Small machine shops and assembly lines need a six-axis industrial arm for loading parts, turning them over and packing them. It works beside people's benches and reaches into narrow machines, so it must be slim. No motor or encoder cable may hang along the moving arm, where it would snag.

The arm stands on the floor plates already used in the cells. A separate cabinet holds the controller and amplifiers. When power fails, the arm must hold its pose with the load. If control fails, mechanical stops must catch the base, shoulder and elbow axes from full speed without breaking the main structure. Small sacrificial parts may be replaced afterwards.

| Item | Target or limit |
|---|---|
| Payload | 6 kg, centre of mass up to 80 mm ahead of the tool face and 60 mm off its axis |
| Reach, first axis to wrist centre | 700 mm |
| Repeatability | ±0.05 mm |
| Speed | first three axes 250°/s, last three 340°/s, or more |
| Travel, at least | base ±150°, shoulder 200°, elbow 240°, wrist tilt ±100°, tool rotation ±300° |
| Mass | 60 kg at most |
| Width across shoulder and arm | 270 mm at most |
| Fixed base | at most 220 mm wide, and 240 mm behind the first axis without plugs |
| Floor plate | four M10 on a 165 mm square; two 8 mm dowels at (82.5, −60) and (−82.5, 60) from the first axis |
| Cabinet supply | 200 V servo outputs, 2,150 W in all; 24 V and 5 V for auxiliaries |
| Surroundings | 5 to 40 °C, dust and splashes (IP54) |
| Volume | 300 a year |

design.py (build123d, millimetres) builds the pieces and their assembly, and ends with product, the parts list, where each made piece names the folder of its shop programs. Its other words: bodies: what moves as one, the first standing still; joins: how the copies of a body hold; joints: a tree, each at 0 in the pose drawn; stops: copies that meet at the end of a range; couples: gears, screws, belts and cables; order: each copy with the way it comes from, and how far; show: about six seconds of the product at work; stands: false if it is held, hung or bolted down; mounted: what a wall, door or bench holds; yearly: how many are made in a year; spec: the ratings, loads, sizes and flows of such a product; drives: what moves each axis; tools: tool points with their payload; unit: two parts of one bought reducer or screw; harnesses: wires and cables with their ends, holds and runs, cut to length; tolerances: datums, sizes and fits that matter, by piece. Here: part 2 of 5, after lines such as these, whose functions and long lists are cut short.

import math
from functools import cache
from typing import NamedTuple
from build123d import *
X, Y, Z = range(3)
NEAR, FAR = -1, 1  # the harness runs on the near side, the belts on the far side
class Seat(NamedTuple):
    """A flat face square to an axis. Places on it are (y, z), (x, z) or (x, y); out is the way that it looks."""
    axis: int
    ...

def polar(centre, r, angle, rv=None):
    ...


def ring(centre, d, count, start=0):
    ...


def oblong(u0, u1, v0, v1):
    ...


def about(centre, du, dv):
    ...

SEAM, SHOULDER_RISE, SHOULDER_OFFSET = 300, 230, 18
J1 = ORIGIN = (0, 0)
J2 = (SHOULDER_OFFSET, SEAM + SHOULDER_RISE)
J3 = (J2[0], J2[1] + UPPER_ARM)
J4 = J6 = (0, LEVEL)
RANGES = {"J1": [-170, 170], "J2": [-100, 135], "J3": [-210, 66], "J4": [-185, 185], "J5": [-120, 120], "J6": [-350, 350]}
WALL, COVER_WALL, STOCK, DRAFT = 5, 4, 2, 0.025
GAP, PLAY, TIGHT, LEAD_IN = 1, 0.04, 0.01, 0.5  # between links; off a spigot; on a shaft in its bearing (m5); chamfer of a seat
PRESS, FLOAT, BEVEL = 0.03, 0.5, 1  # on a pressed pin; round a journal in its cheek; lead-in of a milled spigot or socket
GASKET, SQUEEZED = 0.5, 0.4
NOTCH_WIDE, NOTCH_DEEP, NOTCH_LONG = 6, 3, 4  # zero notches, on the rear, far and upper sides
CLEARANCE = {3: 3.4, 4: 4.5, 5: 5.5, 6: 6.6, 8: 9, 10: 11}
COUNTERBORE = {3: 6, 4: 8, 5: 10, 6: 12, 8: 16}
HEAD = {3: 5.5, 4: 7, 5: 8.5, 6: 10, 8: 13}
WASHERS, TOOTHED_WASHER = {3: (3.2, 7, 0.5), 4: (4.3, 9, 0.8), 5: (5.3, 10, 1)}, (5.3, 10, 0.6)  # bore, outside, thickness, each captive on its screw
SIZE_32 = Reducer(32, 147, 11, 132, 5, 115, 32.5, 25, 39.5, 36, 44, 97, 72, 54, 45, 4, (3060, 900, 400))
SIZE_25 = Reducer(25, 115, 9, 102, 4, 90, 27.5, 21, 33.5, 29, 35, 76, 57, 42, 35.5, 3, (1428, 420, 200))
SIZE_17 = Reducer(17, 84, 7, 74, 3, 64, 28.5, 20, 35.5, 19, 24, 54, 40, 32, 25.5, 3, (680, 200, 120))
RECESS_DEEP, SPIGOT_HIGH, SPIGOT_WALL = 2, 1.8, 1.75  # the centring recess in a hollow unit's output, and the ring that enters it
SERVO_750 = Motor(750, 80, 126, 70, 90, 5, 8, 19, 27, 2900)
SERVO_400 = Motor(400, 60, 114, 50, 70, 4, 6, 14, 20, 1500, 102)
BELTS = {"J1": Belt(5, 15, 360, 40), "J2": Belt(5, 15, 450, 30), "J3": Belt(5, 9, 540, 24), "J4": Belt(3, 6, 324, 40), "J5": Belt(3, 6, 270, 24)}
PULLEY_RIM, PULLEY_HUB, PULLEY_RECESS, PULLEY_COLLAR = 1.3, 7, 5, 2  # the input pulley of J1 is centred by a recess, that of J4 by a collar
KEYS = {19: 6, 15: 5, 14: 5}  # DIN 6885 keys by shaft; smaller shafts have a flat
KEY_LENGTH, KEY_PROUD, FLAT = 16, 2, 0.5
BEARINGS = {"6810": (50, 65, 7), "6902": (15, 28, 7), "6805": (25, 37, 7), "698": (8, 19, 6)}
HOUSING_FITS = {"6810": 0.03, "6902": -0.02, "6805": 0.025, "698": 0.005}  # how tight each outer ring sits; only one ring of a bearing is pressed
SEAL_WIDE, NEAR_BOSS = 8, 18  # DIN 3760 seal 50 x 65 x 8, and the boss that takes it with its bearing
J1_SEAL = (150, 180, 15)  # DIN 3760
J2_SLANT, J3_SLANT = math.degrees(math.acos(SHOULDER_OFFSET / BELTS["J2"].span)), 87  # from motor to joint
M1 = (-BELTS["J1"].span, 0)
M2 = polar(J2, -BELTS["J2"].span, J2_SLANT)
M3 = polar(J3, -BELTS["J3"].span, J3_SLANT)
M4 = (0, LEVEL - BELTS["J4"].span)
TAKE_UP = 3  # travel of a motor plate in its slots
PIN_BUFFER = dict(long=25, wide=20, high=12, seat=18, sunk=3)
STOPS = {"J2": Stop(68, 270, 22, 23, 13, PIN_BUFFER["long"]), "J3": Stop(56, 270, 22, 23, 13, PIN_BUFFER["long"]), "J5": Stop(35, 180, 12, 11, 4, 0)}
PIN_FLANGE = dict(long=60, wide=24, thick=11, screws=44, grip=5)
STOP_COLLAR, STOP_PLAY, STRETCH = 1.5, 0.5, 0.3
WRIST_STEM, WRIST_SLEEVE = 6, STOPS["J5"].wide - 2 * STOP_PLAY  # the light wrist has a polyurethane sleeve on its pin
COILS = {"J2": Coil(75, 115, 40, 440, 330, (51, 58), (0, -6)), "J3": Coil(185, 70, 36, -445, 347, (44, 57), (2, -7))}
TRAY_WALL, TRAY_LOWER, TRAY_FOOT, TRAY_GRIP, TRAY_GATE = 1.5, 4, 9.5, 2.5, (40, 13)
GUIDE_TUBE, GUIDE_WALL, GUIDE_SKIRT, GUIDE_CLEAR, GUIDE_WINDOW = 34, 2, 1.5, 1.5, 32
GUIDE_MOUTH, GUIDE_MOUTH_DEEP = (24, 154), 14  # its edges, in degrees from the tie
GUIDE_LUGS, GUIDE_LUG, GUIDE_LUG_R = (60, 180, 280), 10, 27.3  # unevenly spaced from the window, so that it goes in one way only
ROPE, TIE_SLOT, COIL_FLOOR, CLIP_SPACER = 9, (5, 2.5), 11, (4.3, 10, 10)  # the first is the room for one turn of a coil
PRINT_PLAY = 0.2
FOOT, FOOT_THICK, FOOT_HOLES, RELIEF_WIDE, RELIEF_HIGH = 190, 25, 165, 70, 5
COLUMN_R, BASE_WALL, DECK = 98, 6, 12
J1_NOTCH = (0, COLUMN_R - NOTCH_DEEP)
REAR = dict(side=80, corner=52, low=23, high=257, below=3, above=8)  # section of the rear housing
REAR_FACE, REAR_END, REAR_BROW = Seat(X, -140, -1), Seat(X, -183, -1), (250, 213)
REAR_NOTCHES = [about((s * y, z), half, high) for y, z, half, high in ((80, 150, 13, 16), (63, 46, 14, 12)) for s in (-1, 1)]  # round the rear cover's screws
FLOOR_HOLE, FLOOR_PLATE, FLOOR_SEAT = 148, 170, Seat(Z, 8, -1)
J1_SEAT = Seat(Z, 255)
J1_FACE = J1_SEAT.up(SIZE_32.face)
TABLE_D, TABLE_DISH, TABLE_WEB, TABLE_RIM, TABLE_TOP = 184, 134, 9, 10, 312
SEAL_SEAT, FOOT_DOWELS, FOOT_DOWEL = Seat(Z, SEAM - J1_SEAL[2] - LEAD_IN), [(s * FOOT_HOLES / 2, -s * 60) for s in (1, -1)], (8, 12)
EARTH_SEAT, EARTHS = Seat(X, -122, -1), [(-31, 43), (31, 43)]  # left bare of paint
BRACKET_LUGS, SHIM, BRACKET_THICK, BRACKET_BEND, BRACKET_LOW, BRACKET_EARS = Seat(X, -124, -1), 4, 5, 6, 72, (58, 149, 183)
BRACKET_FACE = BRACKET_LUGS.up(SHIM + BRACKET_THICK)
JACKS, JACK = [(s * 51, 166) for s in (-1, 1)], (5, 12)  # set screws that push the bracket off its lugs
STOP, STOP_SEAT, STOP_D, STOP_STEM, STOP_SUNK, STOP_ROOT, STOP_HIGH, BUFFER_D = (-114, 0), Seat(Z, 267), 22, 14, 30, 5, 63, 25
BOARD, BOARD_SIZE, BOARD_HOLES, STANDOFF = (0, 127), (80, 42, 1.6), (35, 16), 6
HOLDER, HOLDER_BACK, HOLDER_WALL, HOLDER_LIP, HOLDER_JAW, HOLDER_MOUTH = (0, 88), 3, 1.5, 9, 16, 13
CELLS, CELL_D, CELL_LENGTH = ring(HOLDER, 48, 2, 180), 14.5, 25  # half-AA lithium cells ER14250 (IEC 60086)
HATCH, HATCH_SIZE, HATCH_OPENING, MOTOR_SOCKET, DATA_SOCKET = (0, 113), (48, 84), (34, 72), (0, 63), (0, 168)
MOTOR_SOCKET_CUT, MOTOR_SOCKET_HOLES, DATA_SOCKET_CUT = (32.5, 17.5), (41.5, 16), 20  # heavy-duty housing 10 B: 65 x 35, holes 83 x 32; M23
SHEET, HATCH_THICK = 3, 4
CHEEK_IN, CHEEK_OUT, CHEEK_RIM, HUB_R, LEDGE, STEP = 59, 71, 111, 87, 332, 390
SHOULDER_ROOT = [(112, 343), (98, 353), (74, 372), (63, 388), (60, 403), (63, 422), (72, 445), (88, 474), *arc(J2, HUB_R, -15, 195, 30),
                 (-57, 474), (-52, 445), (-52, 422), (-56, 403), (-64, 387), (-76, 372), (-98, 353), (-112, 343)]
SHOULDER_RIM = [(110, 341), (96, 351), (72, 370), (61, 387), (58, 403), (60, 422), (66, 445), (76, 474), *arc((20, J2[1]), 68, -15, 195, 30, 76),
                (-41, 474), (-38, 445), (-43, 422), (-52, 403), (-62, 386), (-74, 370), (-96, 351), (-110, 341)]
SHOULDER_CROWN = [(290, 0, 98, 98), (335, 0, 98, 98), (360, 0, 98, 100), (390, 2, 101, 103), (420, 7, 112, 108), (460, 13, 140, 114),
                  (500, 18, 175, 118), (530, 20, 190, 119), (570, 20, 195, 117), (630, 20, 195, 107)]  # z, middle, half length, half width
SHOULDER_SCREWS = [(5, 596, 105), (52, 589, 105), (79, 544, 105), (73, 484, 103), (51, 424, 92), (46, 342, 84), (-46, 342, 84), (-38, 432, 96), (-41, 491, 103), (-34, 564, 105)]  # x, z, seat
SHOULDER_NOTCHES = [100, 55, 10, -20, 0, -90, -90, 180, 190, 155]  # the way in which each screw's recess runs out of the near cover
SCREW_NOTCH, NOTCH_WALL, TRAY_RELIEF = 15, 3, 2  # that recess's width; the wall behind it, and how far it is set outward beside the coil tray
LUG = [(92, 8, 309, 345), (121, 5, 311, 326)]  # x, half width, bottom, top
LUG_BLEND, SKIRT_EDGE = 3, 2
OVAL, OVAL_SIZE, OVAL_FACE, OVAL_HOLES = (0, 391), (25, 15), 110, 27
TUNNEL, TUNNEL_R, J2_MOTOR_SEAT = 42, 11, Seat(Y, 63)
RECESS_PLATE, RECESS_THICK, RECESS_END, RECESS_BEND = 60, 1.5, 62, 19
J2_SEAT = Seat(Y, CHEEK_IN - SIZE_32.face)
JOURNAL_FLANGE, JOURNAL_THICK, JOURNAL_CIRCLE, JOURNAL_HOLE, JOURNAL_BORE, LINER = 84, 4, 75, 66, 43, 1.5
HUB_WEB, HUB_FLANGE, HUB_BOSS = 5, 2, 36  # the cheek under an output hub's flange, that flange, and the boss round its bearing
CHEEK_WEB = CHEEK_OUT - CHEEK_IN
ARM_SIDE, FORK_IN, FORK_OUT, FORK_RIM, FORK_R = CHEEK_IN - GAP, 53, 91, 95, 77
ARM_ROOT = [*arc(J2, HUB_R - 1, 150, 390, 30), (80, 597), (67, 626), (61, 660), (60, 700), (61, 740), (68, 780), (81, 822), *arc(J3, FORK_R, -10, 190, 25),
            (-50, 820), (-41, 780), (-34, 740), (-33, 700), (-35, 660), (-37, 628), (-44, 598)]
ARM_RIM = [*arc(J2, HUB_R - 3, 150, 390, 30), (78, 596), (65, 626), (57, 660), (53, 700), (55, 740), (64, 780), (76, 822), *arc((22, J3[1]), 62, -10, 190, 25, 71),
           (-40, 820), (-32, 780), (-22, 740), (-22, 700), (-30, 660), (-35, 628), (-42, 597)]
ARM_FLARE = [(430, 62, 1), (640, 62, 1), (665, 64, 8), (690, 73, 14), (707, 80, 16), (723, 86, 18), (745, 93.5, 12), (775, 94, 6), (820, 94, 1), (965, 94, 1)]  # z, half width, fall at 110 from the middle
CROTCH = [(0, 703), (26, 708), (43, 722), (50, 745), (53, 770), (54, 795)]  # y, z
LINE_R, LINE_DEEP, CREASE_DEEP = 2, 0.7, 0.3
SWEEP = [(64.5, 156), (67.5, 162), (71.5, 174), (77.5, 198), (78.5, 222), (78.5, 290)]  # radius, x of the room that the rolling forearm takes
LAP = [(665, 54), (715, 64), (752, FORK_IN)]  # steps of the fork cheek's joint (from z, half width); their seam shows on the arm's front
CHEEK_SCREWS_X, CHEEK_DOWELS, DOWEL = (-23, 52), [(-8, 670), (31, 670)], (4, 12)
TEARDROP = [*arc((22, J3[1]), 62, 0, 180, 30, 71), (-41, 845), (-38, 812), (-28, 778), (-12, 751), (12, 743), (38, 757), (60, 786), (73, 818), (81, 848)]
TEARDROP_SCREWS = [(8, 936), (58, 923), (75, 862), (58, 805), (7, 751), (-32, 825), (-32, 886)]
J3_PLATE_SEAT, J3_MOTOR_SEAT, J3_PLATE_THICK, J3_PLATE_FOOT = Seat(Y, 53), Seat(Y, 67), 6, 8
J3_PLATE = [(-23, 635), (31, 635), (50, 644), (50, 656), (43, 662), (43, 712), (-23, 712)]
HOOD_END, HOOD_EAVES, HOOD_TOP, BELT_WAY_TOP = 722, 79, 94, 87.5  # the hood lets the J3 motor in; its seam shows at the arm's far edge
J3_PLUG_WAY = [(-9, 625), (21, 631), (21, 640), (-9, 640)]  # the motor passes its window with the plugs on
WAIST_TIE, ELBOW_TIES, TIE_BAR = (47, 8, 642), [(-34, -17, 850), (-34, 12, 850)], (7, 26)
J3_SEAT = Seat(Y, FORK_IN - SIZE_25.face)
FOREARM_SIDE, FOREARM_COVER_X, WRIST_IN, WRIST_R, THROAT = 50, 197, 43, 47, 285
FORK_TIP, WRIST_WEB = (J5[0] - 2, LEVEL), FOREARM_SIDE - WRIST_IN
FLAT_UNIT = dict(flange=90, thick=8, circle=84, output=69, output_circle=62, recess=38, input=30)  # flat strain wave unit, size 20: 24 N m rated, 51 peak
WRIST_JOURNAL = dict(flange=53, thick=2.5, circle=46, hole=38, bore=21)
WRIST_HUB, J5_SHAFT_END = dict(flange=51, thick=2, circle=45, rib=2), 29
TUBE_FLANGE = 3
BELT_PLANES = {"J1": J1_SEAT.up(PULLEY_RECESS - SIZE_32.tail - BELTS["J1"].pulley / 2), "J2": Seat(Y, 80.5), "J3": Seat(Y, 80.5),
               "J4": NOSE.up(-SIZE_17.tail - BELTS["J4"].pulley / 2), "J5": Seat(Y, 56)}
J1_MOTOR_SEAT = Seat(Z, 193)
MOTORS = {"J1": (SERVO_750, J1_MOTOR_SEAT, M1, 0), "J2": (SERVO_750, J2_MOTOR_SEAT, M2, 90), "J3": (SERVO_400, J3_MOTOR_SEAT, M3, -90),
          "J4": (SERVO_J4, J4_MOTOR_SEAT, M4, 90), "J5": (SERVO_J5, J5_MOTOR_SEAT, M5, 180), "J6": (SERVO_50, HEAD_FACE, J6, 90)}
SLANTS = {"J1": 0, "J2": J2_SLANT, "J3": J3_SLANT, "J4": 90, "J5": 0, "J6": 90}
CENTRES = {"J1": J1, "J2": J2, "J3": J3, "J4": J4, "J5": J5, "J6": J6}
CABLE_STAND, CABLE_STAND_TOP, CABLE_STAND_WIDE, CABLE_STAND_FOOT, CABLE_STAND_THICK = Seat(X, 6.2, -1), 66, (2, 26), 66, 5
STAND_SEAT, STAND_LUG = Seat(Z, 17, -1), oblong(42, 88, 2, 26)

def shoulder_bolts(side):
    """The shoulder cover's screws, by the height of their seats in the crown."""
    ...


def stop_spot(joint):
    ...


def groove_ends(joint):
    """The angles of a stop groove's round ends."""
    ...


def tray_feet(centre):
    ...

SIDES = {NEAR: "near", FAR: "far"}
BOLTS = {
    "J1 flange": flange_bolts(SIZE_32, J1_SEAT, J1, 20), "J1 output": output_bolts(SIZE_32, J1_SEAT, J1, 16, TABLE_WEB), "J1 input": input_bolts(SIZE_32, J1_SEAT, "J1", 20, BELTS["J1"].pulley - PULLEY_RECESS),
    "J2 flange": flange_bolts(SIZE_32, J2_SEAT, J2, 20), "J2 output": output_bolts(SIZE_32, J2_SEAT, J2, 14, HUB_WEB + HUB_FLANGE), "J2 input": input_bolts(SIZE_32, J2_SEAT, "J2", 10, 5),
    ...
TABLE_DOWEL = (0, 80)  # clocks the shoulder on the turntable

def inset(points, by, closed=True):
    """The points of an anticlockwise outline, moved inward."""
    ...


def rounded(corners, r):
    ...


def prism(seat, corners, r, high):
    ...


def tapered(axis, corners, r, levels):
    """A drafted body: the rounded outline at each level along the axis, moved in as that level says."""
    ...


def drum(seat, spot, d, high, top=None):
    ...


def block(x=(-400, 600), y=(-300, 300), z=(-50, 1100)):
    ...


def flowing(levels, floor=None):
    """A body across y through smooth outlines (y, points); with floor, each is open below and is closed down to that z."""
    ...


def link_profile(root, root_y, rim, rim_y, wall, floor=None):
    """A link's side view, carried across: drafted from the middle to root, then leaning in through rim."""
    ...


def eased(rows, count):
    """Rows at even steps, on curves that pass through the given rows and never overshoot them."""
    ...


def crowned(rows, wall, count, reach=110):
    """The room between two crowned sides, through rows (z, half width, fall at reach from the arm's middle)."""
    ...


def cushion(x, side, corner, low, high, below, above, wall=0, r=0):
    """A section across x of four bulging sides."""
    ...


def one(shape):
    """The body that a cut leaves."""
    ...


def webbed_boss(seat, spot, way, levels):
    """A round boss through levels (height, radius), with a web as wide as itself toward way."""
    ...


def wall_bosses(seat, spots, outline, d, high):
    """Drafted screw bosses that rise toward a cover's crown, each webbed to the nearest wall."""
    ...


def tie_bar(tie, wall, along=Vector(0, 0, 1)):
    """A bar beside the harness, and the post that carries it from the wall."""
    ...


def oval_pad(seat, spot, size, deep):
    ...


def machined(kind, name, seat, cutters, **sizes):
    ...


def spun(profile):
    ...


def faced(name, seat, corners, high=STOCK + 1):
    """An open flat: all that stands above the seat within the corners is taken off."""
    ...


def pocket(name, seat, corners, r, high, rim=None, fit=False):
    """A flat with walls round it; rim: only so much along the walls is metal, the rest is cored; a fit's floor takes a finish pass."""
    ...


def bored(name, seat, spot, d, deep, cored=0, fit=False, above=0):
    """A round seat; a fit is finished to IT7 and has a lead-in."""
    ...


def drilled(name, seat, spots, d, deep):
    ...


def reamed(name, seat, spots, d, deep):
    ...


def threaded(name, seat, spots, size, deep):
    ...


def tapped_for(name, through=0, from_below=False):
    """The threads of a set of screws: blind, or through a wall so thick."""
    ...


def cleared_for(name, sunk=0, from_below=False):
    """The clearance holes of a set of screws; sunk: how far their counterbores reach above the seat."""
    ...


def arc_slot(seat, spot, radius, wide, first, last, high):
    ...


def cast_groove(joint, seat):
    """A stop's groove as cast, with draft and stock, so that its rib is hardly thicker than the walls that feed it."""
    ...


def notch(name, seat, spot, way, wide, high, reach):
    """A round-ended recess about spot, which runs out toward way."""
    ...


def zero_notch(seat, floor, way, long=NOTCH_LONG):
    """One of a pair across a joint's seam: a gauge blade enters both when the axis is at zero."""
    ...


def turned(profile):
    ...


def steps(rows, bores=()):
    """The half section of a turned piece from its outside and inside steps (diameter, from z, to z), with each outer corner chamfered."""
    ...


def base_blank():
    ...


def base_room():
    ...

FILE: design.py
def make_base():
    with BuildPart() as base:
        add(base_blank())
        add(base_room(), mode=Mode.SUBTRACT)
        faced("sole", Seat(Z, 0, -1), about(J1, 98, 98))
        pocket("relief", Seat(Z, RELIEF_HIGH, -1), about(J1, RELIEF_WIDE / 2, 110), 10.5, RELIEF_HIGH)
        bored("recess of the bottom plate", Seat(Z, 0, -1), J1, FLOOR_PLATE + 1, FLOOR_SEAT.at, FLOOR_HOLE)
        drilled("anchor holes", Seat(Z, 0, -1), about(J1, FOOT_HOLES / 2, FOOT_HOLES / 2), CLEARANCE[10], FOOT_THICK + 2)
        reamed("dowels of the mounting", Seat(Z, 0, -1), FOOT_DOWELS, *FOOT_DOWEL)
        tapped_for("bottom plate")
        pocket("seat of the cable stand", STAND_SEAT, oblong(34, CABLE_STAND_FOOT + 2, CABLE_STAND_WIDE[0] - 6, CABLE_STAND_WIDE[1] + 4), 6.5, STOCK + 1)
        tapped_for("cable stand", 11)
        faced("seam", Seat(Z, SEAM), about(J1, 100, 100))
        zero_notch(Seat(Z, SEAM), J1_NOTCH, 90)
        bored("seat of the seal", Seat(Z, SEAM), J1, J1_SEAL[1], SEAM - SEAL_SEAT.at, J1_SEAL[1] - 2 * STOCK, fit=True)
        bored("deck", J1_SEAT.up(STOCK), J1, SIZE_32.flange + 3, STOCK, SIZE_32.body - 2 * STOCK, above=1)
        bored("seat of the reducer", J1_SEAT, J1, SIZE_32.body, DECK + 1, SIZE_32.body - 2 * STOCK, fit=True)
        bored("top of the stop's boss", STOP_SEAT.up(STOCK), STOP, STOP_D + 7, STOCK, above=1)
        bored("seat of the stop", STOP_SEAT, STOP, STOP_D, STOP_SUNK, fit=True)
        tapped_for("J1 flange", DECK)
        faced("rear joint", REAR_FACE, oblong(-82, 82, 18, 267))
        pocket("lugs of the motor bracket", BRACKET_LUGS, oblong(-61, 61, 143, 189), 6.5, BRACKET_LUGS.at - REAR_FACE.at, rim=18)
        for spot in EARTHS:
            pocket("earth point", EARTH_SEAT, about(spot, 9, 7), 4.5, STOCK + 1)
        tapped_for("earth")
        for name in ("J1 plate", "rear cover", "rear brow"):
            tapped_for(name, 11)
    return base.part


def rear_cover_body(wall, start, end):
    """The rear housing's section, carried on with draft, under a sloping brow."""
    body = Solid.make_loft([cushion(x, **REAR, wall=wall + (REAR_FACE.at - x) * 0.04, r=10) for x in (start, end)], ruled=True)
    slope = (REAR_BROW[0] - REAR_BROW[1]) / (REAR_FACE.at - REAR_END.at)
    brow = [(x, REAR_BROW[0] + slope * (x - REAR_FACE.at) - 1.3 * wall) for x in (-200, -130)]
    return one(body - prism(Seat(Y, -100), [*brow, (-130, 300), (-200, 300)], 0, 200))


@cache
def rear_cover_blank():
    return rear_cover_body(0, REAR_FACE.at + STOCK, REAR_END.at - STOCK)


@cache
def rear_cover_room():
    outline = [(-52, 23), (52, 23), (72, 80), (80, 130), (79, 170), (52, 257), (-52, 257), (-79, 170), (-80, 130), (-72, 80)]
    pads = [tapered(X, corners, 6, [(REAR_END.at, -4), (BOLTS["rear cover"].seat.at + 3, -3)]) for corners in REAR_NOTCHES]
    room = rear_cover_body(WALL, REAR_FACE.at + STOCK + 0.5, REAR_END.at + 7).cut(*pads, *wall_bosses(REAR_FACE, BOLTS["rear cover"].spots + BOLTS["rear brow"].spots, outline, 13, 45))
    return one(one(room).fuse(tapered(X, about(HATCH, *HATCH_OPENING), 2, [(REAR_END.at - STOCK, 0), (REAR_END.at + 10, -0.5)])))


@cache
def make_rear_cover():
    with BuildPart() as cover:
        add(rear_cover_blank())
        add(rear_cover_room(), mode=Mode.SUBTRACT)
        faced("joint", REAR_FACE.back(-SQUEEZED), oblong(-82, 82, 18, 256))
        faced("seat of the connector plate", REAR_END.up(-SQUEEZED), oblong(-82, 82, 18, 216))
        for corners in REAR_NOTCHES:
            pocket("notch", BOLTS["rear cover"].seat, corners, 6.5, 7)
        cleared_for("rear cover", from_below=True)
        cleared_for("rear brow", 24, from_below=True)
        tapped_for("connector plate", 7)
    return cover.part


def gasket(cover, seat):
    """Cut to a cover's joint face."""
    land = max((f for f in cover.faces().filter_by(GeomType.PLANE) if abs(tuple(f.center())[seat.axis] - seat.up(SQUEEZED).at) < 0.01), key=lambda f: f.area)
    with BuildPart() as sheet:
        extrude(land.translate(seat.normal * -(SQUEEZED + GASKET) / 2), GASKET, dir=seat.normal)
    return sheet.part


def make_rear_gasket():
    return gasket(make_rear_cover(), REAR_FACE)


def make_connector_plate():
    with BuildPart() as plate:
        with BuildSketch(Plane.YZ.offset(REAR_END.at)):
            with Locations(HATCH):
                RectangleRounded(2 * HATCH_SIZE[0], 2 * HATCH_SIZE[1], 6)
            with Locations(MOTOR_SOCKET):
                RectangleRounded(2 * MOTOR_SOCKET_CUT[0], 2 * MOTOR_SOCKET_CUT[1], 2, mode=Mode.SUBTRACT)
            with Locations(DATA_SOCKET):
                Circle(DATA_SOCKET_CUT / 2, mode=Mode.SUBTRACT)
            with Locations(*BOLTS["connector plate"].spots):
                Circle(CLEARANCE[4] / 2, mode=Mode.SUBTRACT)
        extrude(amount=-HATCH_THICK)
        tapped_for("motor socket", HATCH_THICK)
        tapped_for("data socket", HATCH_THICK)
    return plate.part


def frame_gasket(seat, centre, size, opening, bolts):
    """Lies on a rearward seat, under a flat plate."""
    with BuildPart() as sheet:
        with BuildSketch(Plane.YZ.offset(seat.up(SQUEEZED / 2).at)):
            with Locations(centre):
                RectangleRounded(2 * size[0], 2 * size[1], 6)
                RectangleRounded(2 * opening[0], 2 * opening[1], 2, mode=Mode.SUBTRACT)
            with Locations(*bolts.spots):
                Circle(CLEARANCE[bolts.size] / 2, mode=Mode.SUBTRACT)
        extrude(amount=GASKET / 2, both=True)
    return sheet.part


def make_connector_gasket():
    return frame_gasket(REAR_END.up(-SQUEEZED), HATCH, HATCH_SIZE, HATCH_OPENING, BOLTS["connector plate"])


def make_bottom_plate():
    with BuildPart() as plate:
        with BuildSketch(Plane.XY.offset(FLOOR_SEAT.at)):
            Circle(FLOOR_PLATE / 2)
            with Locations(*BOLTS["bottom plate"].spots):
                Circle(CLEARANCE[4] / 2, mode=Mode.SUBTRACT)
        extrude(amount=-SHEET)
    return plate.part


def make_cable_stand():  # holds the harness on the J1 axis
    x, z, t = CABLE_STAND.at, STAND_SEAT.at - CABLE_STAND_THICK, CABLE_STAND_THICK
    with BuildPart() as stand:
        with BuildSketch(Plane.XZ.offset(-CABLE_STAND_WIDE[0])) as side:
            Polygon((x, z), (CABLE_STAND_FOOT, z), (CABLE_STAND_FOOT, z + t), (x + t, z + t), (x + t, CABLE_STAND_TOP), (x, CABLE_STAND_TOP), align=None)
            fillet(side.vertices().sort_by_distance((x + t, z + t))[0], t)
            fillet(side.vertices().sort_by_distance((x, z))[0], 2 * t)
        extrude(amount=CABLE_STAND_WIDE[1] - CABLE_STAND_WIDE[0], dir=(0, 1, 0))
        cleared_for("cable stand")
        tapped_for("Base clip", t)
    return stand.part


def make_j1_motor_bracket():  # carries the motor, the board and the cells
    x, z, t, nose = BRACKET_FACE.at, J1_MOTOR_SEAT.at, BRACKET_THICK, M1[0] + TUNNEL
    with BuildPart() as bracket:
        with BuildSketch(Plane.XZ) as side:
            Polygon((x, BRACKET_LOW), (x + t, BRACKET_LOW), (x + t, z), (nose, z), (nose, z + t), (x, z + t), align=None)
            fillet(side.vertices().sort_by_distance((x + t, z))[0], BRACKET_BEND)
            fillet(side.vertices().sort_by_distance((x, z + t))[0], BRACKET_BEND + t)
        extrude(amount=TUNNEL, both=True)
        with BuildSketch(Plane.YZ.offset(x)):
            Polygon(*oblong(-BRACKET_EARS[0], *BRACKET_EARS), align=None)
        extrude(amount=t)
        with Locations((*M1, z)):
            Cylinder(SERVO_750.pilot / 2 + 0.15, 3 * t, mode=Mode.SUBTRACT)
        cleared_for("J1 plate")
        for name in ("J1 motor", "cell holder"):
            tapped_for(name, t)
        threaded("jack screws", BRACKET_FACE, JACKS, JACK[0], t + 2)
        threaded("standoffs", BRACKET_FACE, BOLTS["board"].spots, 3, t + 1)
    return bracket.part


def make_belt_shim():  # it is pushed up round the screws by its tab once the jacks have tensioned the J1 belt; foils of its outline make up the last tenths
    with BuildPart() as shim:
        with BuildSketch():
            with Locations((0, 4)):
                RectangleRounded(13, 41, 1.5)
            with Locations((0, -10)):
                SlotCenterToCenter(40, CLEARANCE[5], 90, mode=Mode.SUBTRACT)
        extrude(amount=SHIM)
    return shim.part


def make_cell_holder():  # each cell snaps into a pair of jaws, between a floor and a lip
    cells, half, grip = [(y, 0) for y, _ in CELLS], CELL_LENGTH / 2 + 0.5, CELL_D / 2 - 0.1
    with BuildPart() as holder:
        with BuildSketch():
            RectangleRounded(math.dist(*CELLS) + CELL_D + 4, 2 * (half + HOLDER_WALL), 2)
            with Locations(*((y, 0) for y, _ in BOLTS["cell holder"].spots)):
                Circle(CLEARANCE[4] / 2, mode=Mode.SUBTRACT)
        extrude(amount=HOLDER_BACK)
        with BuildSketch():
            with Locations(*cells), GridLocations(0, 2 * half + HOLDER_WALL, 1, 2):
                Rectangle(12, HOLDER_WALL)
        extrude(amount=HOLDER_LIP)
        with BuildSketch(Plane.XZ):
            with Locations(*((y, HOLDER_BACK + CELL_D / 2) for y, _ in cells)):
                Circle(grip + HOLDER_WALL)
                Circle(grip, mode=Mode.SUBTRACT)
                Polygon((-HOLDER_MOUTH / 2, 3), (HOLDER_MOUTH / 2, 3), (HOLDER_MOUTH / 2 + 3, 10), (-HOLDER_MOUTH / 2 - 3, 10), align=None, mode=Mode.SUBTRACT)
        extrude(amount=HOLDER_JAW / 2, both=True)
    return holder.part


J1_TUBE_D, J4_TUBE_D = SIZE_32.bore - 2, SIZE_17.bore - 2
TURNTABLE = steps([(SIZE_32.recess - PLAY / 2, J1_FACE.at - SPIGOT_HIGH, J1_FACE.at), (SIZE_32.output, J1_FACE.at, J1_FACE.at + 1), (J1_SEAL[0] - 3, J1_FACE.at + 1, J1_FACE.at + 2),
                   (J1_SEAL[0], J1_FACE.at + 6, TABLE_TOP - TABLE_RIM), (TABLE_D - 0.15, TABLE_TOP - TABLE_RIM, TABLE_TOP)],
                  [(SIZE_32.recess - 2 * SPIGOT_WALL, J1_FACE.at - SPIGOT_HIGH, J1_FACE.at + 1.5), (J1_TUBE_D, J1_FACE.at + 1.5, J1_FACE.at + TABLE_WEB), (TABLE_DISH, J1_FACE.at + TABLE_WEB, TABLE_TOP)])
J1_TUBE = steps([(J1_TUBE_D - 0.2, -96, 0), (62.5, 0, TUBE_FLANGE)], [(J1_TUBE_D - 5, -96, TUBE_FLANGE)])
J4_TUBE = steps([(J4_TUBE_D - 0.2, -84, 0), (33, 0, TUBE_FLANGE)], [(J4_TUBE_D - 4, -84, TUBE_FLANGE)])
# The post is long, slim and soft: in a crash at full speed (155 J) it bends by 36 degrees at 5 to 7 kN, and is then renewed.
# That puts 140 MPa at most on the shoulder's lug and on the post's seat, which yield at 165.
STEM_R = (STOP_STEM + STRETCH) / 2
STOP_POST = [(0, -STOP_SUNK), (STOP_D / 2 - LEAD_IN, -STOP_SUNK), ((STOP_D + PRESS) / 2, 1.5 - STOP_SUNK), ((STOP_D + PRESS) / 2, 0), (STEM_R + 1, STOP_ROOT / 3), (STEM_R, STOP_ROOT),
             (STEM_R, STOP_HIGH - 1.5), (STEM_R - LEAD_IN, STOP_HIGH), (0, STOP_HIGH)]


def make_turntable():  # the J1 seal runs on its hard anodised skirt
    with BuildPart() as table:
        add(turned(TURNTABLE))
        cleared_for("J1 output", from_below=True)
        tapped_for("J1 tube", TABLE_WEB, from_below=True)
        tapped_for("shoulder", TABLE_RIM)
        reamed("dowel", Seat(Z, TABLE_TOP), [TABLE_DOWEL], DOWEL[0], DOWEL[1] / 2)
    return table.part


def guide_tube(profile, circle):
    """Lines a reducer's spinning bore."""
    with BuildPart() as tube:
        add(turned(profile))
        drilled("flange screws", Seat(Z, TUBE_FLANGE), ring(ORIGIN, circle, 3), CLEARANCE[3], TUBE_FLANGE + 0.5)
    return tube.part


def make_j1_guide_tube():
    return guide_tube(J1_TUBE, 2 * math.dist(J1, BOLTS["J1 tube"].spots[0]))


def make_j4_guide_tube():
    return guide_tube(J4_TUBE, 2 * math.dist(J4, BOLTS["J4 tube"].spots[0]))


def make_stop_post():
    return turned(STOP_POST)


def buffer(outside, bore, length):
    """Cut from polyurethane tube of 90 Shore A, and stretched on to its pin."""
    with BuildPart() as sleeve:
        with BuildSketch():
            Circle(outside / 2)
            Circle(bore / 2, mode=Mode.SUBTRACT)
        extrude(amount=length)
    return sleeve.part


def make_stop_buffer():
    return buffer(BUFFER_D, STOP_STEM, STOP_HIGH - STOP_ROOT)


def make_encoder_board():
    with BuildPart() as board:
        with BuildSketch():
            Rectangle(*BOARD_SIZE[:2])
            with Locations(*about(ORIGIN, *BOARD_HOLES)):
                Circle(1.6, mode=Mode.SUBTRACT)
        extrude(amount=BOARD_SIZE[2])
    return board.part


# ======== Shoulder

@cache
def shoulder_skin(wall=0):
    crown = Solid.make_loft([Wire([Edge.make_spline([Vector(*polar((x, 0), a - wall, 189 + 18 * k, b - wall), z) for k in range(20)], periodic=True, parameters=list(range(21)))])
                             for z, x, a, b in eased(SHOULDER_CROWN, 16)])
    return one(link_profile(SHOULDER_ROOT, CHEEK_IN + STOCK, SHOULDER_RIM, CHEEK_RIM, wall, floor=SEAM - STOCK) & crown)


def motor_tunnel(wall, y0, y1):
    return prism(Seat(Y, y0), about(M2, TUNNEL + wall, TUNNEL + wall), TUNNEL_R + wall, y1 - y0)


@cache
def shoulder_blank():
    lug = Solid.make_loft([rounded([(x, *c) for c in oblong(-half, half, low, high)], 1.5) for x, half, low, high in LUG], ruled=True)
    skin = shoulder_skin().cut(*(block(y=(s * (CHEEK_OUT + STOCK), s * 200), z=(LEDGE + STOCK, 700)) for s in SIDES))
    body, (_, half, low, high) = one(one(skin).fuse(lug)), LUG[0]
    at_root = lambda p: abs(p.X - COLUMN_R) < 1 and abs(p.Y) < half and low < p.Z < high
    on_lip = lambda p: abs(math.hypot(p.X, p.Y) - COLUMN_R) < 4 and high < p.Z < STEP - WALL
    body = body.fillet(LUG_BLEND, [e for e in body.edges() if at_root(e @ 0) and at_root(e @ 1)])
    return body.fillet(SKIRT_EDGE, [e for e in body.edges() if on_lip(e @ 0) and on_lip(e @ 1) and abs((e @ 0.5).Y) < CHEEK_OUT])


@cache
def shoulder_gap():
    """The room for the arm's hub between the cheeks, over the hump of the motor tunnel."""
    half = [(CHEEK_IN + 0.3, STEP), (CHEEK_IN + 0.3, 440), (CHEEK_IN - 1.5, 443), (CHEEK_IN - 1.5, 640)]
    return one(prism(Seat(X, -135), [*half, *((-y, z) for y, z in half[::-1])], 0, 270) - motor_tunnel(WALL, -70, 70))


@cache
def shoulder_room():
    skirt = drum(Seat(Z, SEAM - 8), J1, TABLE_D - 2 * STOCK, 100) & prism(Seat(Y, -48), [(-99, 280), (99, 280), (99, 344), (70, 367), (57, 382), (-57, 382), (-70, 367), (-99, 344)], 4, 96)
    cable_way = prism(Seat(Y, -CHEEK_OUT), oblong(-10, 10, SEAM - 8, 350), 6, 30)
    sole = drum(Seat(Z, SEAM - 8), J1, TABLE_D - 2 * STOCK - 6, 100) & prism(Seat(X, -99), oblong(-67, 67, 280, LEDGE - 5), 8, 198)
    return one(one(skirt).fuse(one(sole), motor_tunnel(0, -80, 80), cable_way))


J2_PLATE = [(M2[0] + u, M2[1] + v) for u, v in ((-31, -40), (31, -40), (42, -28), (55, -28), (55, 10), (40, 10), (40, 32), (32.5, 39.5), (-32.5, 39.5), (-40, 32), (-40, 10), (-55, 10), (-55, -28), (-42, -28))]


def hub_flange(unit):
    return unit.output_circle + 2 * unit.screw + 4


def hub_seat(joint, unit, web):
    """A far cheek's bore for the output hub, the recess of its flange, and the holes of the output's screws."""
    floor, bolts = web.up(HUB_WEB - CHEEK_WEB), BOLTS[f"{joint} output"]
    bored("recess of the output hub", web, CENTRES[joint], hub_flange(unit) + 1, CHEEK_WEB - HUB_WEB)
    bored("seat of the output hub", floor, CENTRES[joint], unit.recess, HUB_WEB + 2, fit=True)
    drilled("output screws", floor, bolts.spots, CLEARANCE[bolts.size], HUB_WEB + 2)

def make_shoulder():
    sole, far, near = Seat(Z, SEAM + 0.6, -1), Seat(Y, CHEEK_OUT), Seat(Y, -CHEEK_OUT, -1)
    with BuildPart() as shoulder:
        add(shoulder_blank())
        add(shoulder_gap(), mode=Mode.SUBTRACT)
        add(shoulder_room(), mode=Mode.SUBTRACT)
        faced("seam", sole, about(J1, 100, 100))
        zero_notch(sole, J1_NOTCH, 90)
        bored("seat of the turntable", sole, J1, TABLE_D, TABLE_TOP - sole.at, 90, fit=True)
        reamed("dowel", Seat(Z, TABLE_TOP, -1), [TABLE_DOWEL], DOWEL[0], DOWEL[1] / 2 + 1)
        for side in SIDES:
            pocket("joint of the cover", Seat(Y, side * CHEEK_OUT, side), oblong(-90, 112, LEDGE, 628), 10.5, STOCK + 1)
            pocket("ledge", Seat(Y, side * (CHEEK_OUT + STOCK), side), oblong(-82, 82, LEDGE, LEDGE + 22), 10.5, 27)
            for way in (1, -1):
                pocket("inside of the cheek", Seat(X, J2[0] - way, way), about((side * (CHEEK_IN - 11), 532), 11, 102), 10.5, HUB_R + 3, rim=2)
            for k in range(len(shoulder_bolts(side))):
                tapped_for(f"{SIDES[side]} shoulder cover {k}", CHEEK_WEB + STOCK)  # tapped right through
        cleared_for("shoulder", from_below=True)
        pocket("seat of the motor plate", J2_MOTOR_SEAT, about((M2[0], M2[1] - 9), 57, 22), 5.5, CHEEK_OUT - J2_MOTOR_SEAT.at, rim=18)
        tapped_for("J2 plate")
        hub_seat("J2", SIZE_32, far)
        bored("hole of the journal", near, J2, JOURNAL_HOLE, CHEEK_WEB + 2)
        bored("seat of the stop", near, stop_spot("J2"), STOPS["J2"].pin, CHEEK_WEB + 2, fit=True)
        tapped_for("J2 stop", CHEEK_WEB + STOCK)
        zero_notch(Seat(X, J2[0] - HUB_R - 1, -1), (CHEEK_IN + NOTCH_LONG, J2[1]), 180)
        tapped_for("J2 journal", CHEEK_WEB + STOCK)
        tapped_for("Shoulder clip", CHEEK_WEB)
        tapped_for("recess plate", 9)
    return shoulder.part


@cache
def shoulder_cover_blank(side):
    if side == FAR:
        return shoulder_cover_blank(NEAR).mirror(Plane.XZ)
    shell = one(shoulder_skin() & block(y=(side * (CHEEK_OUT - 1.5), side * 200), z=(LEDGE - 1.5, 700)))
    return one(shell.fuse(oval_pad(Seat(Y, side * OVAL_FACE, side), OVAL, OVAL_SIZE, 16)))


def notch_walls():
    """Behind each notch of the near cover, a wall that flares out of the boss just under the screw's seat."""
    r, start, rise = SCREW_NOTCH / 2, -1, 20
    levels = ((start - NOTCH_WALL, r), (start, r + NOTCH_WALL), (start + rise, r + NOTCH_WALL + 1.5 * DRAFT * rise))
    return [webbed_boss(Seat(Y, -high, NEAR), polar((x, z), TRAY_RELIEF * (z > J2[1]), way), way, levels) for (x, z, high), way in zip(SHOULDER_SCREWS, SHOULDER_NOTCHES)]


@cache
def shoulder_cover_room(side):
    joint = Seat(Y, -CHEEK_OUT, NEAR)
    room = one(shoulder_skin(COVER_WALL) & block(y=(2 - CHEEK_OUT, -200), z=(LEDGE - 2, 700)))
    outline = [(62, 320), (62, 365), *SHOULDER_ROOT[4:-4], (-62, 365), (-62, 320)]
    spots = [(x, z) for x, z, _ in SHOULDER_SCREWS]
    feet = wall_bosses(joint, [spot for spot, way in zip(spots, SHOULDER_NOTCHES) if way == -90], oblong(-200, 200, LEDGE, 700), 15.8, 50)
    room = one(room.cut(*wall_bosses(joint, spots, outline, 16, 50), *feet, oval_pad(Seat(Y, -98), OVAL, (22, 8), 15)))
    return one(room.cut(*notch_walls())) if side == NEAR else room.mirror(Plane.XZ)


def shoulder_cover(side):
    joint = Seat(Y, side * (CHEEK_OUT + SQUEEZED), -side)
    with BuildPart() as cover:
        add(shoulder_cover_blank(side))
        add(shoulder_cover_room(side), mode=Mode.SUBTRACT)
        faced("joint", joint, oblong(-75, 106, LEDGE - 3, 618))
        pocket("lower edge", joint.up(-28), oblong(-84, 84, LEDGE - 22, LEDGE + 0.3), 10.5, 28, rim=2)
        if side == NEAR:
            for (x, z, high), way in zip(SHOULDER_SCREWS, SHOULDER_NOTCHES):
                notch("notch for a screw", Seat(Y, side * high, side), (x, z), way, SCREW_NOTCH, 12, 20)
        for k in range(len(shoulder_bolts(side))):
            cleared_for(f"{SIDES[side]} shoulder cover {k}", 0 if side == NEAR else 12, from_below=True)
        threaded("pad", Seat(Y, side * OVAL_FACE, side), ring(OVAL, OVAL_HOLES, 2), 5, 8)
    return cover.part


@cache
def make_near_shoulder_cover():
    return shoulder_cover(NEAR)


def make_far_shoulder_cover():
    return shoulder_cover(FAR)


def make_shoulder_gasket():
    return gasket(make_near_shoulder_cover(), Seat(Y, -CHEEK_OUT, -1))


RECESS_SIDE, RECESS_TOP = TUNNEL + WALL + 1.5, M2[1] + TUNNEL + WALL + 1.5


def make_recess_plate():
    t, side, top = RECESS_THICK, RECESS_SIDE, RECESS_TOP
    half = [(side, top), (side, STEP), (RECESS_END, STEP), (RECESS_END, STEP + t), (side + t, STEP + t), (side + t, top + t)]
    with BuildPart() as plate:
        with BuildSketch(Plane.XZ) as section:
            Polygon(*half, *((-x, z) for x, z in half[::-1]), align=None)
            for (x, z), r in ((half[0], RECESS_BEND), (half[1], 2 * t), (half[4], t), (half[5], RECESS_BEND + t)):
                fillet([section.vertices().sort_by_distance((s * x, z))[0] for s in SIDES], r)
        extrude(amount=RECESS_PLATE / 2, both=True)
        cleared_for("recess plate")
    return plate.part


def motor_plate(joint, corners, r):
    """The motor is screwed to it, and it slides in its slots to tension the belt."""
    (motor, seat, spot, _), bolts = MOTORS[joint], BOLTS[f"{joint} plate"]
    thick = bolts.grip - WASHERS[bolts.size][2]
    with BuildPart() as plate:
        with BuildSketch(Plane.YZ.offset(seat.at) if seat.axis == X else Plane.XZ.offset(-seat.at)) as outline:
            Polygon(*corners, align=None)
            fillet(outline.vertices(), r)
            with Locations(spot):
                Circle(motor.pilot / 2 + 0.15, mode=Mode.SUBTRACT)
            with Locations(*bolts.spots):
                SlotCenterToCenter(TAKE_UP, CLEARANCE[bolts.size], SLANTS[joint], mode=Mode.SUBTRACT)
        extrude(amount=thick, dir=seat.normal)
        tapped_for(f"{joint} motor", thick)
    return plate.part


def make_j2_motor_plate():
    return motor_plate("J2", J2_PLATE, 4)


def make_j3_motor_plate():  # a bridge that stands the long motor out from the arm; it slides in its slots to tension the belt
    top, foot, bolts = J3_MOTOR_SEAT.up(J3_PLATE_THICK), J3_PLATE_SEAT.up(J3_PLATE_FOOT), BOLTS["J3 plate"]
    x, z = (middle + SERVO_400.frame / 2 + 1 for middle in M3)
    with BuildPart() as plate:
        add(profiled("outside", top, rounded([top.point(*c) for c in J3_PLATE], 8.5), top.at - J3_PLATE_SEAT.at))
        bored("pilot of the motor", top, M3, SERVO_400.pilot, J3_PLATE_THICK + 1, fit=True)
        for corners in (oblong(-35, -11, z - 0.5, 724), oblong(30, 56, z - 0.5, 724), oblong(x - 0.5, 62, 624, 664)):
            pocket("notch for a screw", foot, corners, 4.5, top.at - foot.at)
        threaded("motor screws", top, BOLTS["J3 motor"].spots, SERVO_400.screw, J3_PLATE_THICK + 1)
        pocket("room for the motor", J3_MOTOR_SEAT.back(), oblong(-32, x, 626, z), 6.5, J3_MOTOR_SEAT.at - J3_PLATE_SEAT.at)
        for spot in bolts.spots:
            pocket("slot", foot.back(-0.5), about(spot, 2.5, 2.5 + TAKE_UP / 2), 2.4, J3_PLATE_FOOT + 0.5)
    return plate.part


def make_wrist_motor_plate():  # for the motors of J4 and J5
    return motor_plate("J4", about(M4, 34, 20), 6)


def journal_profile(flange, thick, hole, bore, web, bearing, before):
    """It slides in its bearing (g6) and floats in its cheek until its screws are tightened, so that the reducer alone locates the joint."""
    d, _, wide = BEARINGS[bearing]
    end = -web - GAP - before - wide
    return steps([(d - PLAY / 2, end, -web), (hole - FLOAT, -web, 0), (flange, 0, thick)], [(bore, end, thick)])


def liner_profile(journal, bore):
    """Pressed into a journal, it keeps the harness off the steel's edges."""
    end, face = min(z for _, z in journal) - 1, max(z for _, z in journal)
    return steps([(bore + 2 * PRESS, end, face), (bore + 4, face, face + LINER)], [(bore - 2 * LINER, end, face + LINER)])


JOURNAL = journal_profile(JOURNAL_FLANGE, JOURNAL_THICK, JOURNAL_HOLE, JOURNAL_BORE, CHEEK_WEB, "6810", SEAL_WIDE)
SMALL_JOURNAL = journal_profile(*(WRIST_JOURNAL[k] for k in ("flange", "thick", "hole", "bore")), WRIST_WEB, "6805", 0)
JOURNAL_END, WRIST_LINER = min(z for _, z in JOURNAL), liner_profile(SMALL_JOURNAL, WRIST_JOURNAL["bore"])
JOURNAL_LINER = steps([(JOURNAL_BORE + 2 * PRESS, JOURNAL_END / 2, JOURNAL_THICK), (JOURNAL_BORE + 4, JOURNAL_THICK, COIL_FLOOR)], [(GUIDE_TUBE + 1, JOURNAL_END / 2, COIL_FLOOR)])
STOP_PIN = steps([(STOPS["J2"].pin - PLAY, STOP_PLAY - CHEEK_WEB - GAP - STOPS["J2"].deep, 0), (PIN_FLANGE["long"], 0, PIN_FLANGE["thick"])])
WRIST_SLEEVE_LONG = STOPS["J5"].deep + GAP - STOP_PLAY
WRIST_STOP_PIN = steps([(WRIST_STEM + STRETCH, -WRIST_WEB - WRIST_SLEEVE_LONG, -WRIST_WEB), (STOPS["J5"].pin + PRESS, -WRIST_WEB, 0), (STOPS["J5"].pin + 2 * STOP_COLLAR, 0, STOP_COLLAR)])


def make_journal_liner():  # steadies the harness guide's tube
    return turned(JOURNAL_LINER)


def harness_guide(joint):
    """It turns with its link. Its cup shuts the reducer's spinning input in, and its tube takes the harness out through the journal to a tie and a drum for the coil."""
    (unit, seat), face, bolts, tie = HOLLOW[joint], NEAR_CHEEKS[joint][1].at, BOLTS[f"{joint} input"], COILS[joint].tie - COILS[joint].window
    cup, tube, lid = BEARINGS["6810"][1] / 2 - 2 - PRINT_PLAY, GUIDE_TUBE / 2, JOURNAL_END - 1
    guard, rim = face - bolts.seat.up(bolts.size + GUIDE_CLEAR).at, face - seat.at + unit.depth + 0.5
    ceiling, floor, bore, end = lid - GUIDE_WALL, guard + GUIDE_WALL, tube - GUIDE_WALL, COILS[joint].end
    with BuildPart() as guide:
        with BuildSketch(Plane.XZ) as section:
            Polygon((0, guard), (cup - GUIDE_SKIRT, guard), (cup - GUIDE_SKIRT, rim), (cup - LEAD_IN, rim), (cup, rim + 1), (cup, lid), (tube, lid), (tube, end - 1), (tube - LEAD_IN, end),
                    (bore, end), (bore, ceiling), (cup - GUIDE_WALL, ceiling), (cup - GUIDE_WALL, floor), (0, floor), align=None)
            fillet(section.vertices().sort_by_distance((bore, ceiling))[0], 1.5 * GUIDE_WALL)
        revolve(axis=Axis.Z)
        with BuildSketch(Plane.XY.offset(JOURNAL_END - GUIDE_WALL)):
            with Locations(*(polar(ORIGIN, GUIDE_LUG_R, a) for a in GUIDE_LUGS)):
                Circle((GUIDE_LUG - PRINT_PLAY) / 2)
            Circle(cup - 1, mode=Mode.SUBTRACT)
        extrude(amount=GUIDE_WALL - PRINT_PLAY / 2)
        with BuildSketch(Plane.YZ):  # window into the link
            with Locations((0, (ceiling + floor) / 2)):
                RectangleRounded(GUIDE_WINDOW, ceiling - floor, 4)
        extrude(amount=cup + 1, mode=Mode.SUBTRACT)
        with BuildSketch(Plane.YZ.rotated((0, 0, tie))):  # slot for the tie, under the rim
            with Locations((0, end - ROPE - TIE_SLOT[1] / 2)):
                RectangleRounded(*TIE_SLOT, 1)
        extrude(amount=tube + 1, mode=Mode.SUBTRACT)
        sides = [tie - a * COILS[joint].hand for a in GUIDE_MOUTH]
        with BuildSketch(Plane.XY.offset(end)):  # mouth by which the harness leaves the tube
            Polygon(ORIGIN, *(polar(ORIGIN, 3 * tube, a) for a in sorted(sides)), align=None)
        extrude(amount=-GUIDE_MOUTH_DEEP, mode=Mode.SUBTRACT)
        with BuildSketch(Plane.XY.offset(end)):  # a bead on each of its edges
            with Locations(*(polar(ORIGIN, bore, a) for a in sides)):
                Circle(GUIDE_WALL + PRINT_PLAY)
        extrude(amount=-GUIDE_MOUTH_DEEP - GUIDE_WALL)
    return guide.part


def make_j2_harness_guide():
    return harness_guide("J2")


def make_j3_harness_guide():
    return harness_guide("J3")


def coil_tray(joint):
    """The barrel in which the coil opens. It keeps the rope off the journal's screws and the cover's bosses."""
    coil, feet, head = COILS[joint], tray_feet(ORIGIN), HEAD[3] + 1
    with BuildPart() as tray:
        with BuildSketch(Plane.XY.offset(COIL_FLOOR - GUIDE_WALL)):
            with Locations(coil.middle):
                Ellipse(*(r + TRAY_WALL for r in coil.tray))
            Circle(JOURNAL_BORE / 2 + 2 + PRINT_PLAY, mode=Mode.SUBTRACT)
        extrude(amount=coil.end - TRAY_LOWER - COIL_FLOOR + GUIDE_WALL)
        with BuildSketch(Plane.XY.offset(COIL_FLOOR)):
            with Locations(coil.middle):
                Ellipse(*coil.tray)
        extrude(amount=coil.end, mode=Mode.SUBTRACT)
        with BuildSketch(Plane.XZ):  # gate for the rope from the clip
            with Locations((coil.hand * (ROPE - TRAY_GATE[0]) / 2, COIL_FLOOR + TRAY_GATE[1] / 2)):
                RectangleRounded(*TRAY_GATE, ROPE / 2)
        extrude(amount=2 * coil.tray[1], mode=Mode.SUBTRACT)
        with Locations((*polar(ORIGIN, STOPS[joint].radius, STOPS[joint].angle), 0)):  # room for the stop pin's flange
            Box(PIN_FLANGE["long"] + 1, PIN_FLANGE["wide"] + 1, 2 * PIN_FLANGE["thick"] + 1, mode=Mode.SUBTRACT)
        with BuildSketch(Plane.XY.offset(JOURNAL_THICK)):
            with Locations(*feet):
                Circle(TRAY_FOOT / 2)
        extrude(amount=COIL_FLOOR - GUIDE_WALL - JOURNAL_THICK)
        with Locations(*((*foot, COIL_FLOOR) for foot in feet)):
            CounterBoreHole(CLEARANCE[3] / 2, head / 2, COIL_FLOOR - JOURNAL_THICK - TRAY_GRIP)
    return tray.part


def make_j2_coil_tray():
    return coil_tray("J2")


def make_j3_coil_tray():
    return coil_tray("J3")


def make_wrist_liner():
    return turned(WRIST_LINER)


def make_stop_pin():  # for J2 and J3; its long flange keeps it from tipping in the cheek
    long, wide, thick, screws, grip = PIN_FLANGE.values()
    seat, spots, size = Seat(Z, grip), ring(ORIGIN, screws, 2), BOLTS["J2 stop"].size
    with BuildPart() as pin:
        add(turned(STOP_PIN))
        for side in SIDES:
            pocket("side of the flange", Seat(Z, -0.5), about((0, side * long / 2), long / 2 + 6, (long - wide) / 2), 6.5, thick + 0.5)
        machined("counterbore", "screws", seat, [drum(seat, s, COUNTERBORE[size], thick - grip) for s in spots], spots=spots, d=COUNTERBORE[size], high=thick - grip)
        drilled("screws", seat, spots, CLEARANCE[size], grip + 0.5)
    return pin.part


def make_wrist_stop_pin():
    return turned(WRIST_STOP_PIN)


def make_pin_buffer():  # its tail fits the groove's end and its nose the pin; the groove leaves it room to spread
    long, wide, high, hollow, sunk = PIN_BUFFER.values()
    r, seat = STOPS["J2"].wide / 2, Seat(Z, high - sunk)
    tail, nose = -math.sqrt(r ** 2 - wide ** 2 / 4), long - math.sqrt(r ** 2 - hollow ** 2 / 4)
    with BuildLine(Plane.XY.offset(high)) as outline:
        ThreePointArc((tail, wide / 2), (-r, 0), (tail, -wide / 2))
        ThreePointArc((nose, -hollow / 2), (long - r, 0), (nose, hollow / 2))
        for side in SIDES:
            Polyline((tail, side * wide / 2), (nose, side * wide / 2), (nose, side * hollow / 2))
    with BuildPart() as pad:
        add(profiled("outside", Seat(Z, high), Wire(outline.line.edges()), high))
        machined("counterbore", "screw", seat, [drum(seat, ORIGIN, COUNTERBORE[3], sunk)], spots=[ORIGIN], d=COUNTERBORE[3], high=sunk)
        drilled("screw", seat, [ORIGIN], CLEARANCE[3], seat.at + 0.5)
    return pad.part


def make_wrist_buffer():
    return buffer(WRIST_SLEEVE, WRIST_STEM, WRIST_SLEEVE_LONG)


def make_journal():  # carries the near side of J2 and of J3, and passes the harness
    with BuildPart() as journal:
        add(turned(JOURNAL))
        drilled("flange screws", Seat(Z, JOURNAL_THICK), ring(ORIGIN, JOURNAL_CIRCLE, 6), CLEARANCE[4], JOURNAL_THICK + 0.5)
        threaded("screws of the coil tray", Seat(Z, JOURNAL_THICK), tray_feet(ORIGIN), 3, JOURNAL_THICK + 1)
    return journal.part


def make_wrist_journal():
    thick = WRIST_JOURNAL["thick"]
    with BuildPart() as journal:
        add(turned(SMALL_JOURNAL))
        drilled("flange screws", Seat(Z, thick), ring(ORIGIN, WRIST_JOURNAL["circle"], 3), CLEARANCE[3], thick + 0.5)
    return journal.part


def shaft_end(joint):
    return BELT_PLANES[joint].at + BELTS[joint].pulley / 2 + PULLEY_HUB + 1


def bearing_end(joint):
    """The y of the input bearing's outer face, just behind the pulley."""
    return BELT_PLANES[joint].at - BELTS[joint].pulley / 2 - 1.5


def hub_profile(joint, unit, seat):
    """One diameter centres it in the cheek and in the reducer's output, so that its bore puts the input bearing on the reducer's axis; its z is the robot's y."""
    face = seat.at + unit.face
    rim, end = face + HUB_WEB + HUB_FLANGE, bearing_end(joint)
    return steps([(unit.recess - PLAY / 2, face - SPIGOT_HIGH, face + HUB_WEB), (hub_flange(unit), face + HUB_WEB, rim), (HUB_BOSS, rim, end)],
                 [(unit.recess - 2 * SPIGOT_WALL, face - SPIGOT_HIGH, face + 1.5), (BEARINGS["6902"][1] - HOUSING_FITS["6902"], face + 1.5, end)])


def shaft_profile(joint, unit, seat):
    """Screwed to the reducer's input, it comes back through the bore to the pulley; its z is the robot's y."""
    d, _, wide = BEARINGS["6902"]
    tail, neck = seat.at - unit.tail, bearing_end(joint) - wide
    return steps([(unit.input + 1, tail - BOLTS[f"{joint} input"].grip, tail), (unit.bore - PLAY / 2, tail, tail + 6), (18, tail + 6, neck), (d + TIGHT, neck, neck + wide), (d - PLAY / 2, neck + wide + 1, shaft_end(joint))])


# The J5 shaft runs in two bearings, with its collar between their inner rings and the hub's rib between their outer rings
RIB_END = FOREARM_SIDE - BEARINGS["698"][2]
RIB_START = RIB_END - WRIST_HUB["rib"]
HUB_NOSE, HUB_SEAT, HUB_BORE = RIB_START - BEARINGS["698"][2], FOREARM_SIDE - WRIST_HUB["thick"], BEARINGS["698"][1] - HOUSING_FITS["698"]
HUBS = {"J2": hub_profile("J2", SIZE_32, J2_SEAT), "J3": hub_profile("J3", SIZE_25, J3_SEAT),
        "J5": steps([(FLAT_UNIT["recess"] - PLAY / 2, HUB_NOSE, HUB_SEAT), (WRIST_HUB["flange"], HUB_SEAT, FOREARM_SIDE)],
                    [(HUB_BORE, HUB_NOSE, RIB_START), (17, RIB_START, RIB_END), (HUB_BORE, RIB_END, FOREARM_SIDE)])}
SHAFTS = {"J2": shaft_profile("J2", SIZE_32, J2_SEAT), "J3": shaft_profile("J3", SIZE_25, J3_SEAT),
          "J5": steps([(8 - PLAY / 2, J5_SHAFT_END, RIB_START), (10.5, RIB_START, RIB_END), (8 - PLAY / 2, RIB_END, 61)])}
KEY_FLOOR = BEARINGS["6902"][0] / 2 + KEY_PROUD - KEYS[15]


def key_middle(joint):
    return shaft_end(joint) - 1.5 - KEY_LENGTH / 2


def input_shaft(joint, unit):
    bolts = BOLTS[f"{joint} input"]
    with BuildPart() as shaft:
        add(turned(SHAFTS[joint]))
        drilled("flange screws", Seat(Z, bolts.seat.at, -1), ring(ORIGIN, unit.input_circle, 6), CLEARANCE[bolts.size], bolts.grip + 0.5)
        pocket("keyseat", Seat(X, KEY_FLOOR), about((0, key_middle(joint)), KEYS[15] / 2 - TIGHT, KEY_LENGTH / 2), 2.4, 3.5)
    return shaft.part


def make_j2_input_shaft():
    return input_shaft("J2", SIZE_32)


def make_j3_input_shaft():
    return input_shaft("J3", SIZE_25)


def make_j5_input_shaft():
    with BuildPart() as shaft:
        add(turned(SHAFTS["J5"]))
        for name, z0, z1 in (("flat for the wave generator", J5_SHAFT_END - 4, HUB_NOSE - 0.2), ("flat for the pulley", 52, 63)):
            pocket(name, Seat(X, 4 - FLAT), oblong(-8, 8, z0, z1), 3.5, 1)
        threaded("end screw", Seat(Z, J5_SHAFT_END, -1), [ORIGIN], 3, 7)
    return shaft.part


def output_hub(joint, bolts, thick):
    """Carries an input shaft's bearing, and centres the reducer on the far cheek."""
    with BuildPart() as hub:
        add(turned(HUBS[joint]))
        drilled("flange screws", Seat(Z, bolts.seat.at), ring(ORIGIN, 2 * math.dist(CENTRES[joint], bolts.spots[0]), len(bolts.spots)), CLEARANCE[bolts.size], thick + 0.5)
    return hub.part


def make_j2_output_hub():
    return output_hub("J2", BOLTS["J2 output"], HUB_FLANGE)


def make_j3_output_hub():
    return output_hub("J3", BOLTS["J3 output"], HUB_FLANGE)


def make_j5_output_hub():
    return output_hub("J5", BOLTS["J5 hub"], WRIST_HUB["thick"])


# ======== Upper arm

@cache
def arm_profile(wall=0):
    return link_profile(ARM_ROOT, FORK_IN + 3, ARM_RIM, FORK_RIM, wall)


@cache
def arm_skin(wall=0):
    return one(arm_profile(wall) & crowned(ARM_FLARE, wall, 30))


def crotch(wall=0):
    """The room between the fork's cheeks."""
    half = [(y + wall * min(y / 45, 1), z - wall * max(1 - (y / 54) ** 3, 0)) for y, z in CROTCH]
    curve = [Vector(-90, s * y, z) for s, points in ((-1, half[:0:-1]), (1, half)) for y, z in points]
    way = [curve[-1], Vector(-90, half[-1][0], 975), Vector(-90, -half[-1][0], 975), curve[0]]
    return Solid.extrude(Face(Wire([Edge.make_spline(curve), *(Edge.make_line(a, b) for a, b in zip(way, way[1:]))])), (215, 0, 0))


def scoop(wall=0):
    """The hollow in the crotch's front edge in which the forearm rolls with the elbow folded."""
    room = spun([(0, SWEEP[0][1] - wall), (SWEEP[0][0] + wall, SWEEP[0][1] - wall), *((r + wall, x) for r, x in SWEEP[1:]), (0, SWEEP[-1][1])])
    return room.moved(Seat(X, 0).place(J4, 90)).rotate(Axis(Seat(Y, 0).point(*J3), (0, 1, 0)), RANGES["J3"][1])


def cheek_room(side, start):
    """The hollow of a fork cheek from z = start upward, open under the teardrop cover."""
    floor = Seat(Y, side * (FORK_IN + 6), side)
    room = one(arm_skin(WALL) & block(y=(floor.at, side * (FORK_OUT - 10)), z=(start, 1000)))
    mouth = flowing([(side * y, inset(TEARDROP, 9)) for y in (FORK_OUT - 14, FORK_OUT + 8)])
    bosses = wall_bosses(Seat(Y, side * (FORK_OUT - 8), side), TEARDROP_SCREWS, TEARDROP, 12, 20)
    return one(room.fuse(mouth).cut(*bosses, drum(floor.up(-1), J3, JOURNAL_FLANGE + 4, CHEEK_WEB + STOCK - 5)))


@cache
def upper_arm_blank():
    near = [(-ARM_SIDE - STOCK, 400), (-ARM_SIDE - STOCK, LAP[1][0] - 8), (-LAP[1][1] - STOCK, LAP[1][0] - 2), (-LAP[1][1] - STOCK, 1000), (-200, 1000), (-200, 400)]
    far = [(ARM_SIDE + STOCK, 400), (200, 400), (200, HOOD_END + 2), (ARM_SIDE + STOCK, HOOD_END - 3)]
    bridge = tapered(Y, oblong(-22, 46, HOOD_END - 10, 752), 3, [(76, -1), (FORK_OUT + STOCK, 0)])  # over the belt
    return one(arm_skin().fuse(bridge).cut(*(prism(Seat(X, -150), corners, 0, 300) for corners in (near, far)), cast_groove("J2", Seat(Y, -ARM_SIDE, -1))))


@cache
def upper_arm_gap():
    gap = crotch().fuse(block((-90, 125), (-70, 0), (LAP[2][0] + STOCK, 975)), one(scoop() & block((0, 125), (-56, 56), (660, 760))))
    return one(gap - drum(Seat(Y, FORK_IN - 1.5), J3, SIZE_25.output + 8, 5))

@cache
def upper_arm_room():
    room = one(one(arm_profile(WALL) & block(y=(-ARM_SIDE + WALL, 42), z=(0, 730))).cut(crotch(WALL), scoop(WALL)))
    near, stop = Seat(Y, -ARM_SIDE), STOPS["J2"]
    rib = arc_slot(near, J2, stop.radius + WALL, stop.wide + 4 * WALL, *groove_ends("J2"), stop.deep + WALL)
    room = room.cut(drum(J2_SEAT.up(-DECK), J2, 2 * HUB_R - 4, 40), drum(near, J2, 76, NEAR_BOSS), rib, *tie_bar(WAIST_TIE, Seat(X, 62, -1)),
                    block(y=(-70, WALL - LAP[0][1]), z=(LAP[0][0] - 8, 740)),
                    *(drum(near, (x + 2 * s, 677), 19, 23) for x, s in zip(CHEEK_SCREWS_X, SIDES)))
    window = prism(Seat(Y, 30), about(M3, 31.5, 32), 8, 36)
    plug_way = prism(Seat(Y, 30), J3_PLUG_WAY, 2.5, 36)
    cable_way = prism(Seat(Y, -72), oblong(4, 41, 686, 724), 8, 25)
    return one(one(room).fuse(window, plug_way, cable_way, drum(Seat(Y, -66), J2, 57, 30), drum(Seat(Y, 10), J2, SIZE_32.body - 2 * STOCK, 30), drum(J2_SEAT.up(STOCK), J2, SIZE_32.flange - 3, 30)))


@cache
def upper_arm_belt_room():
    middle = polar(M3, 80, J3_SLANT)
    ways = [prism(Seat(Y, BELT_WAY_TOP, -1), about((middle[0] + s * BELTS["J3"].radius, middle[1]), 6.5, 30), 3, 12) for s in SIDES]
    return one(cheek_room(FAR, HOOD_END - 8).fuse(*ways) - block((-50, -19), z=(700, HOOD_END + WALL)))


def ball_line(name, seat, line):
    machined("line", name, seat, [Solid.sweep(Face(Wire.make_circle(LINE_R, Plane(line @ 0, z_dir=line % 0))), line)], path=line, r=LINE_R)


def arm_line(name, points, deep):
    """A line down the arm's front, formed by a ball that runs out at both ends."""
    spots = []
    for y, z in points:
        point, normal = max(arm_profile().find_intersection_points(Axis((0, y, z), (1, 0, 0))), key=lambda hit: hit[0].X)
        spots.append(point + normal * (LINE_R + (-deep if points[0][1] < z < points[-1][1] else 0.3)))
    ball_line(name, Seat(X, 0), Edge.make_spline(spots))
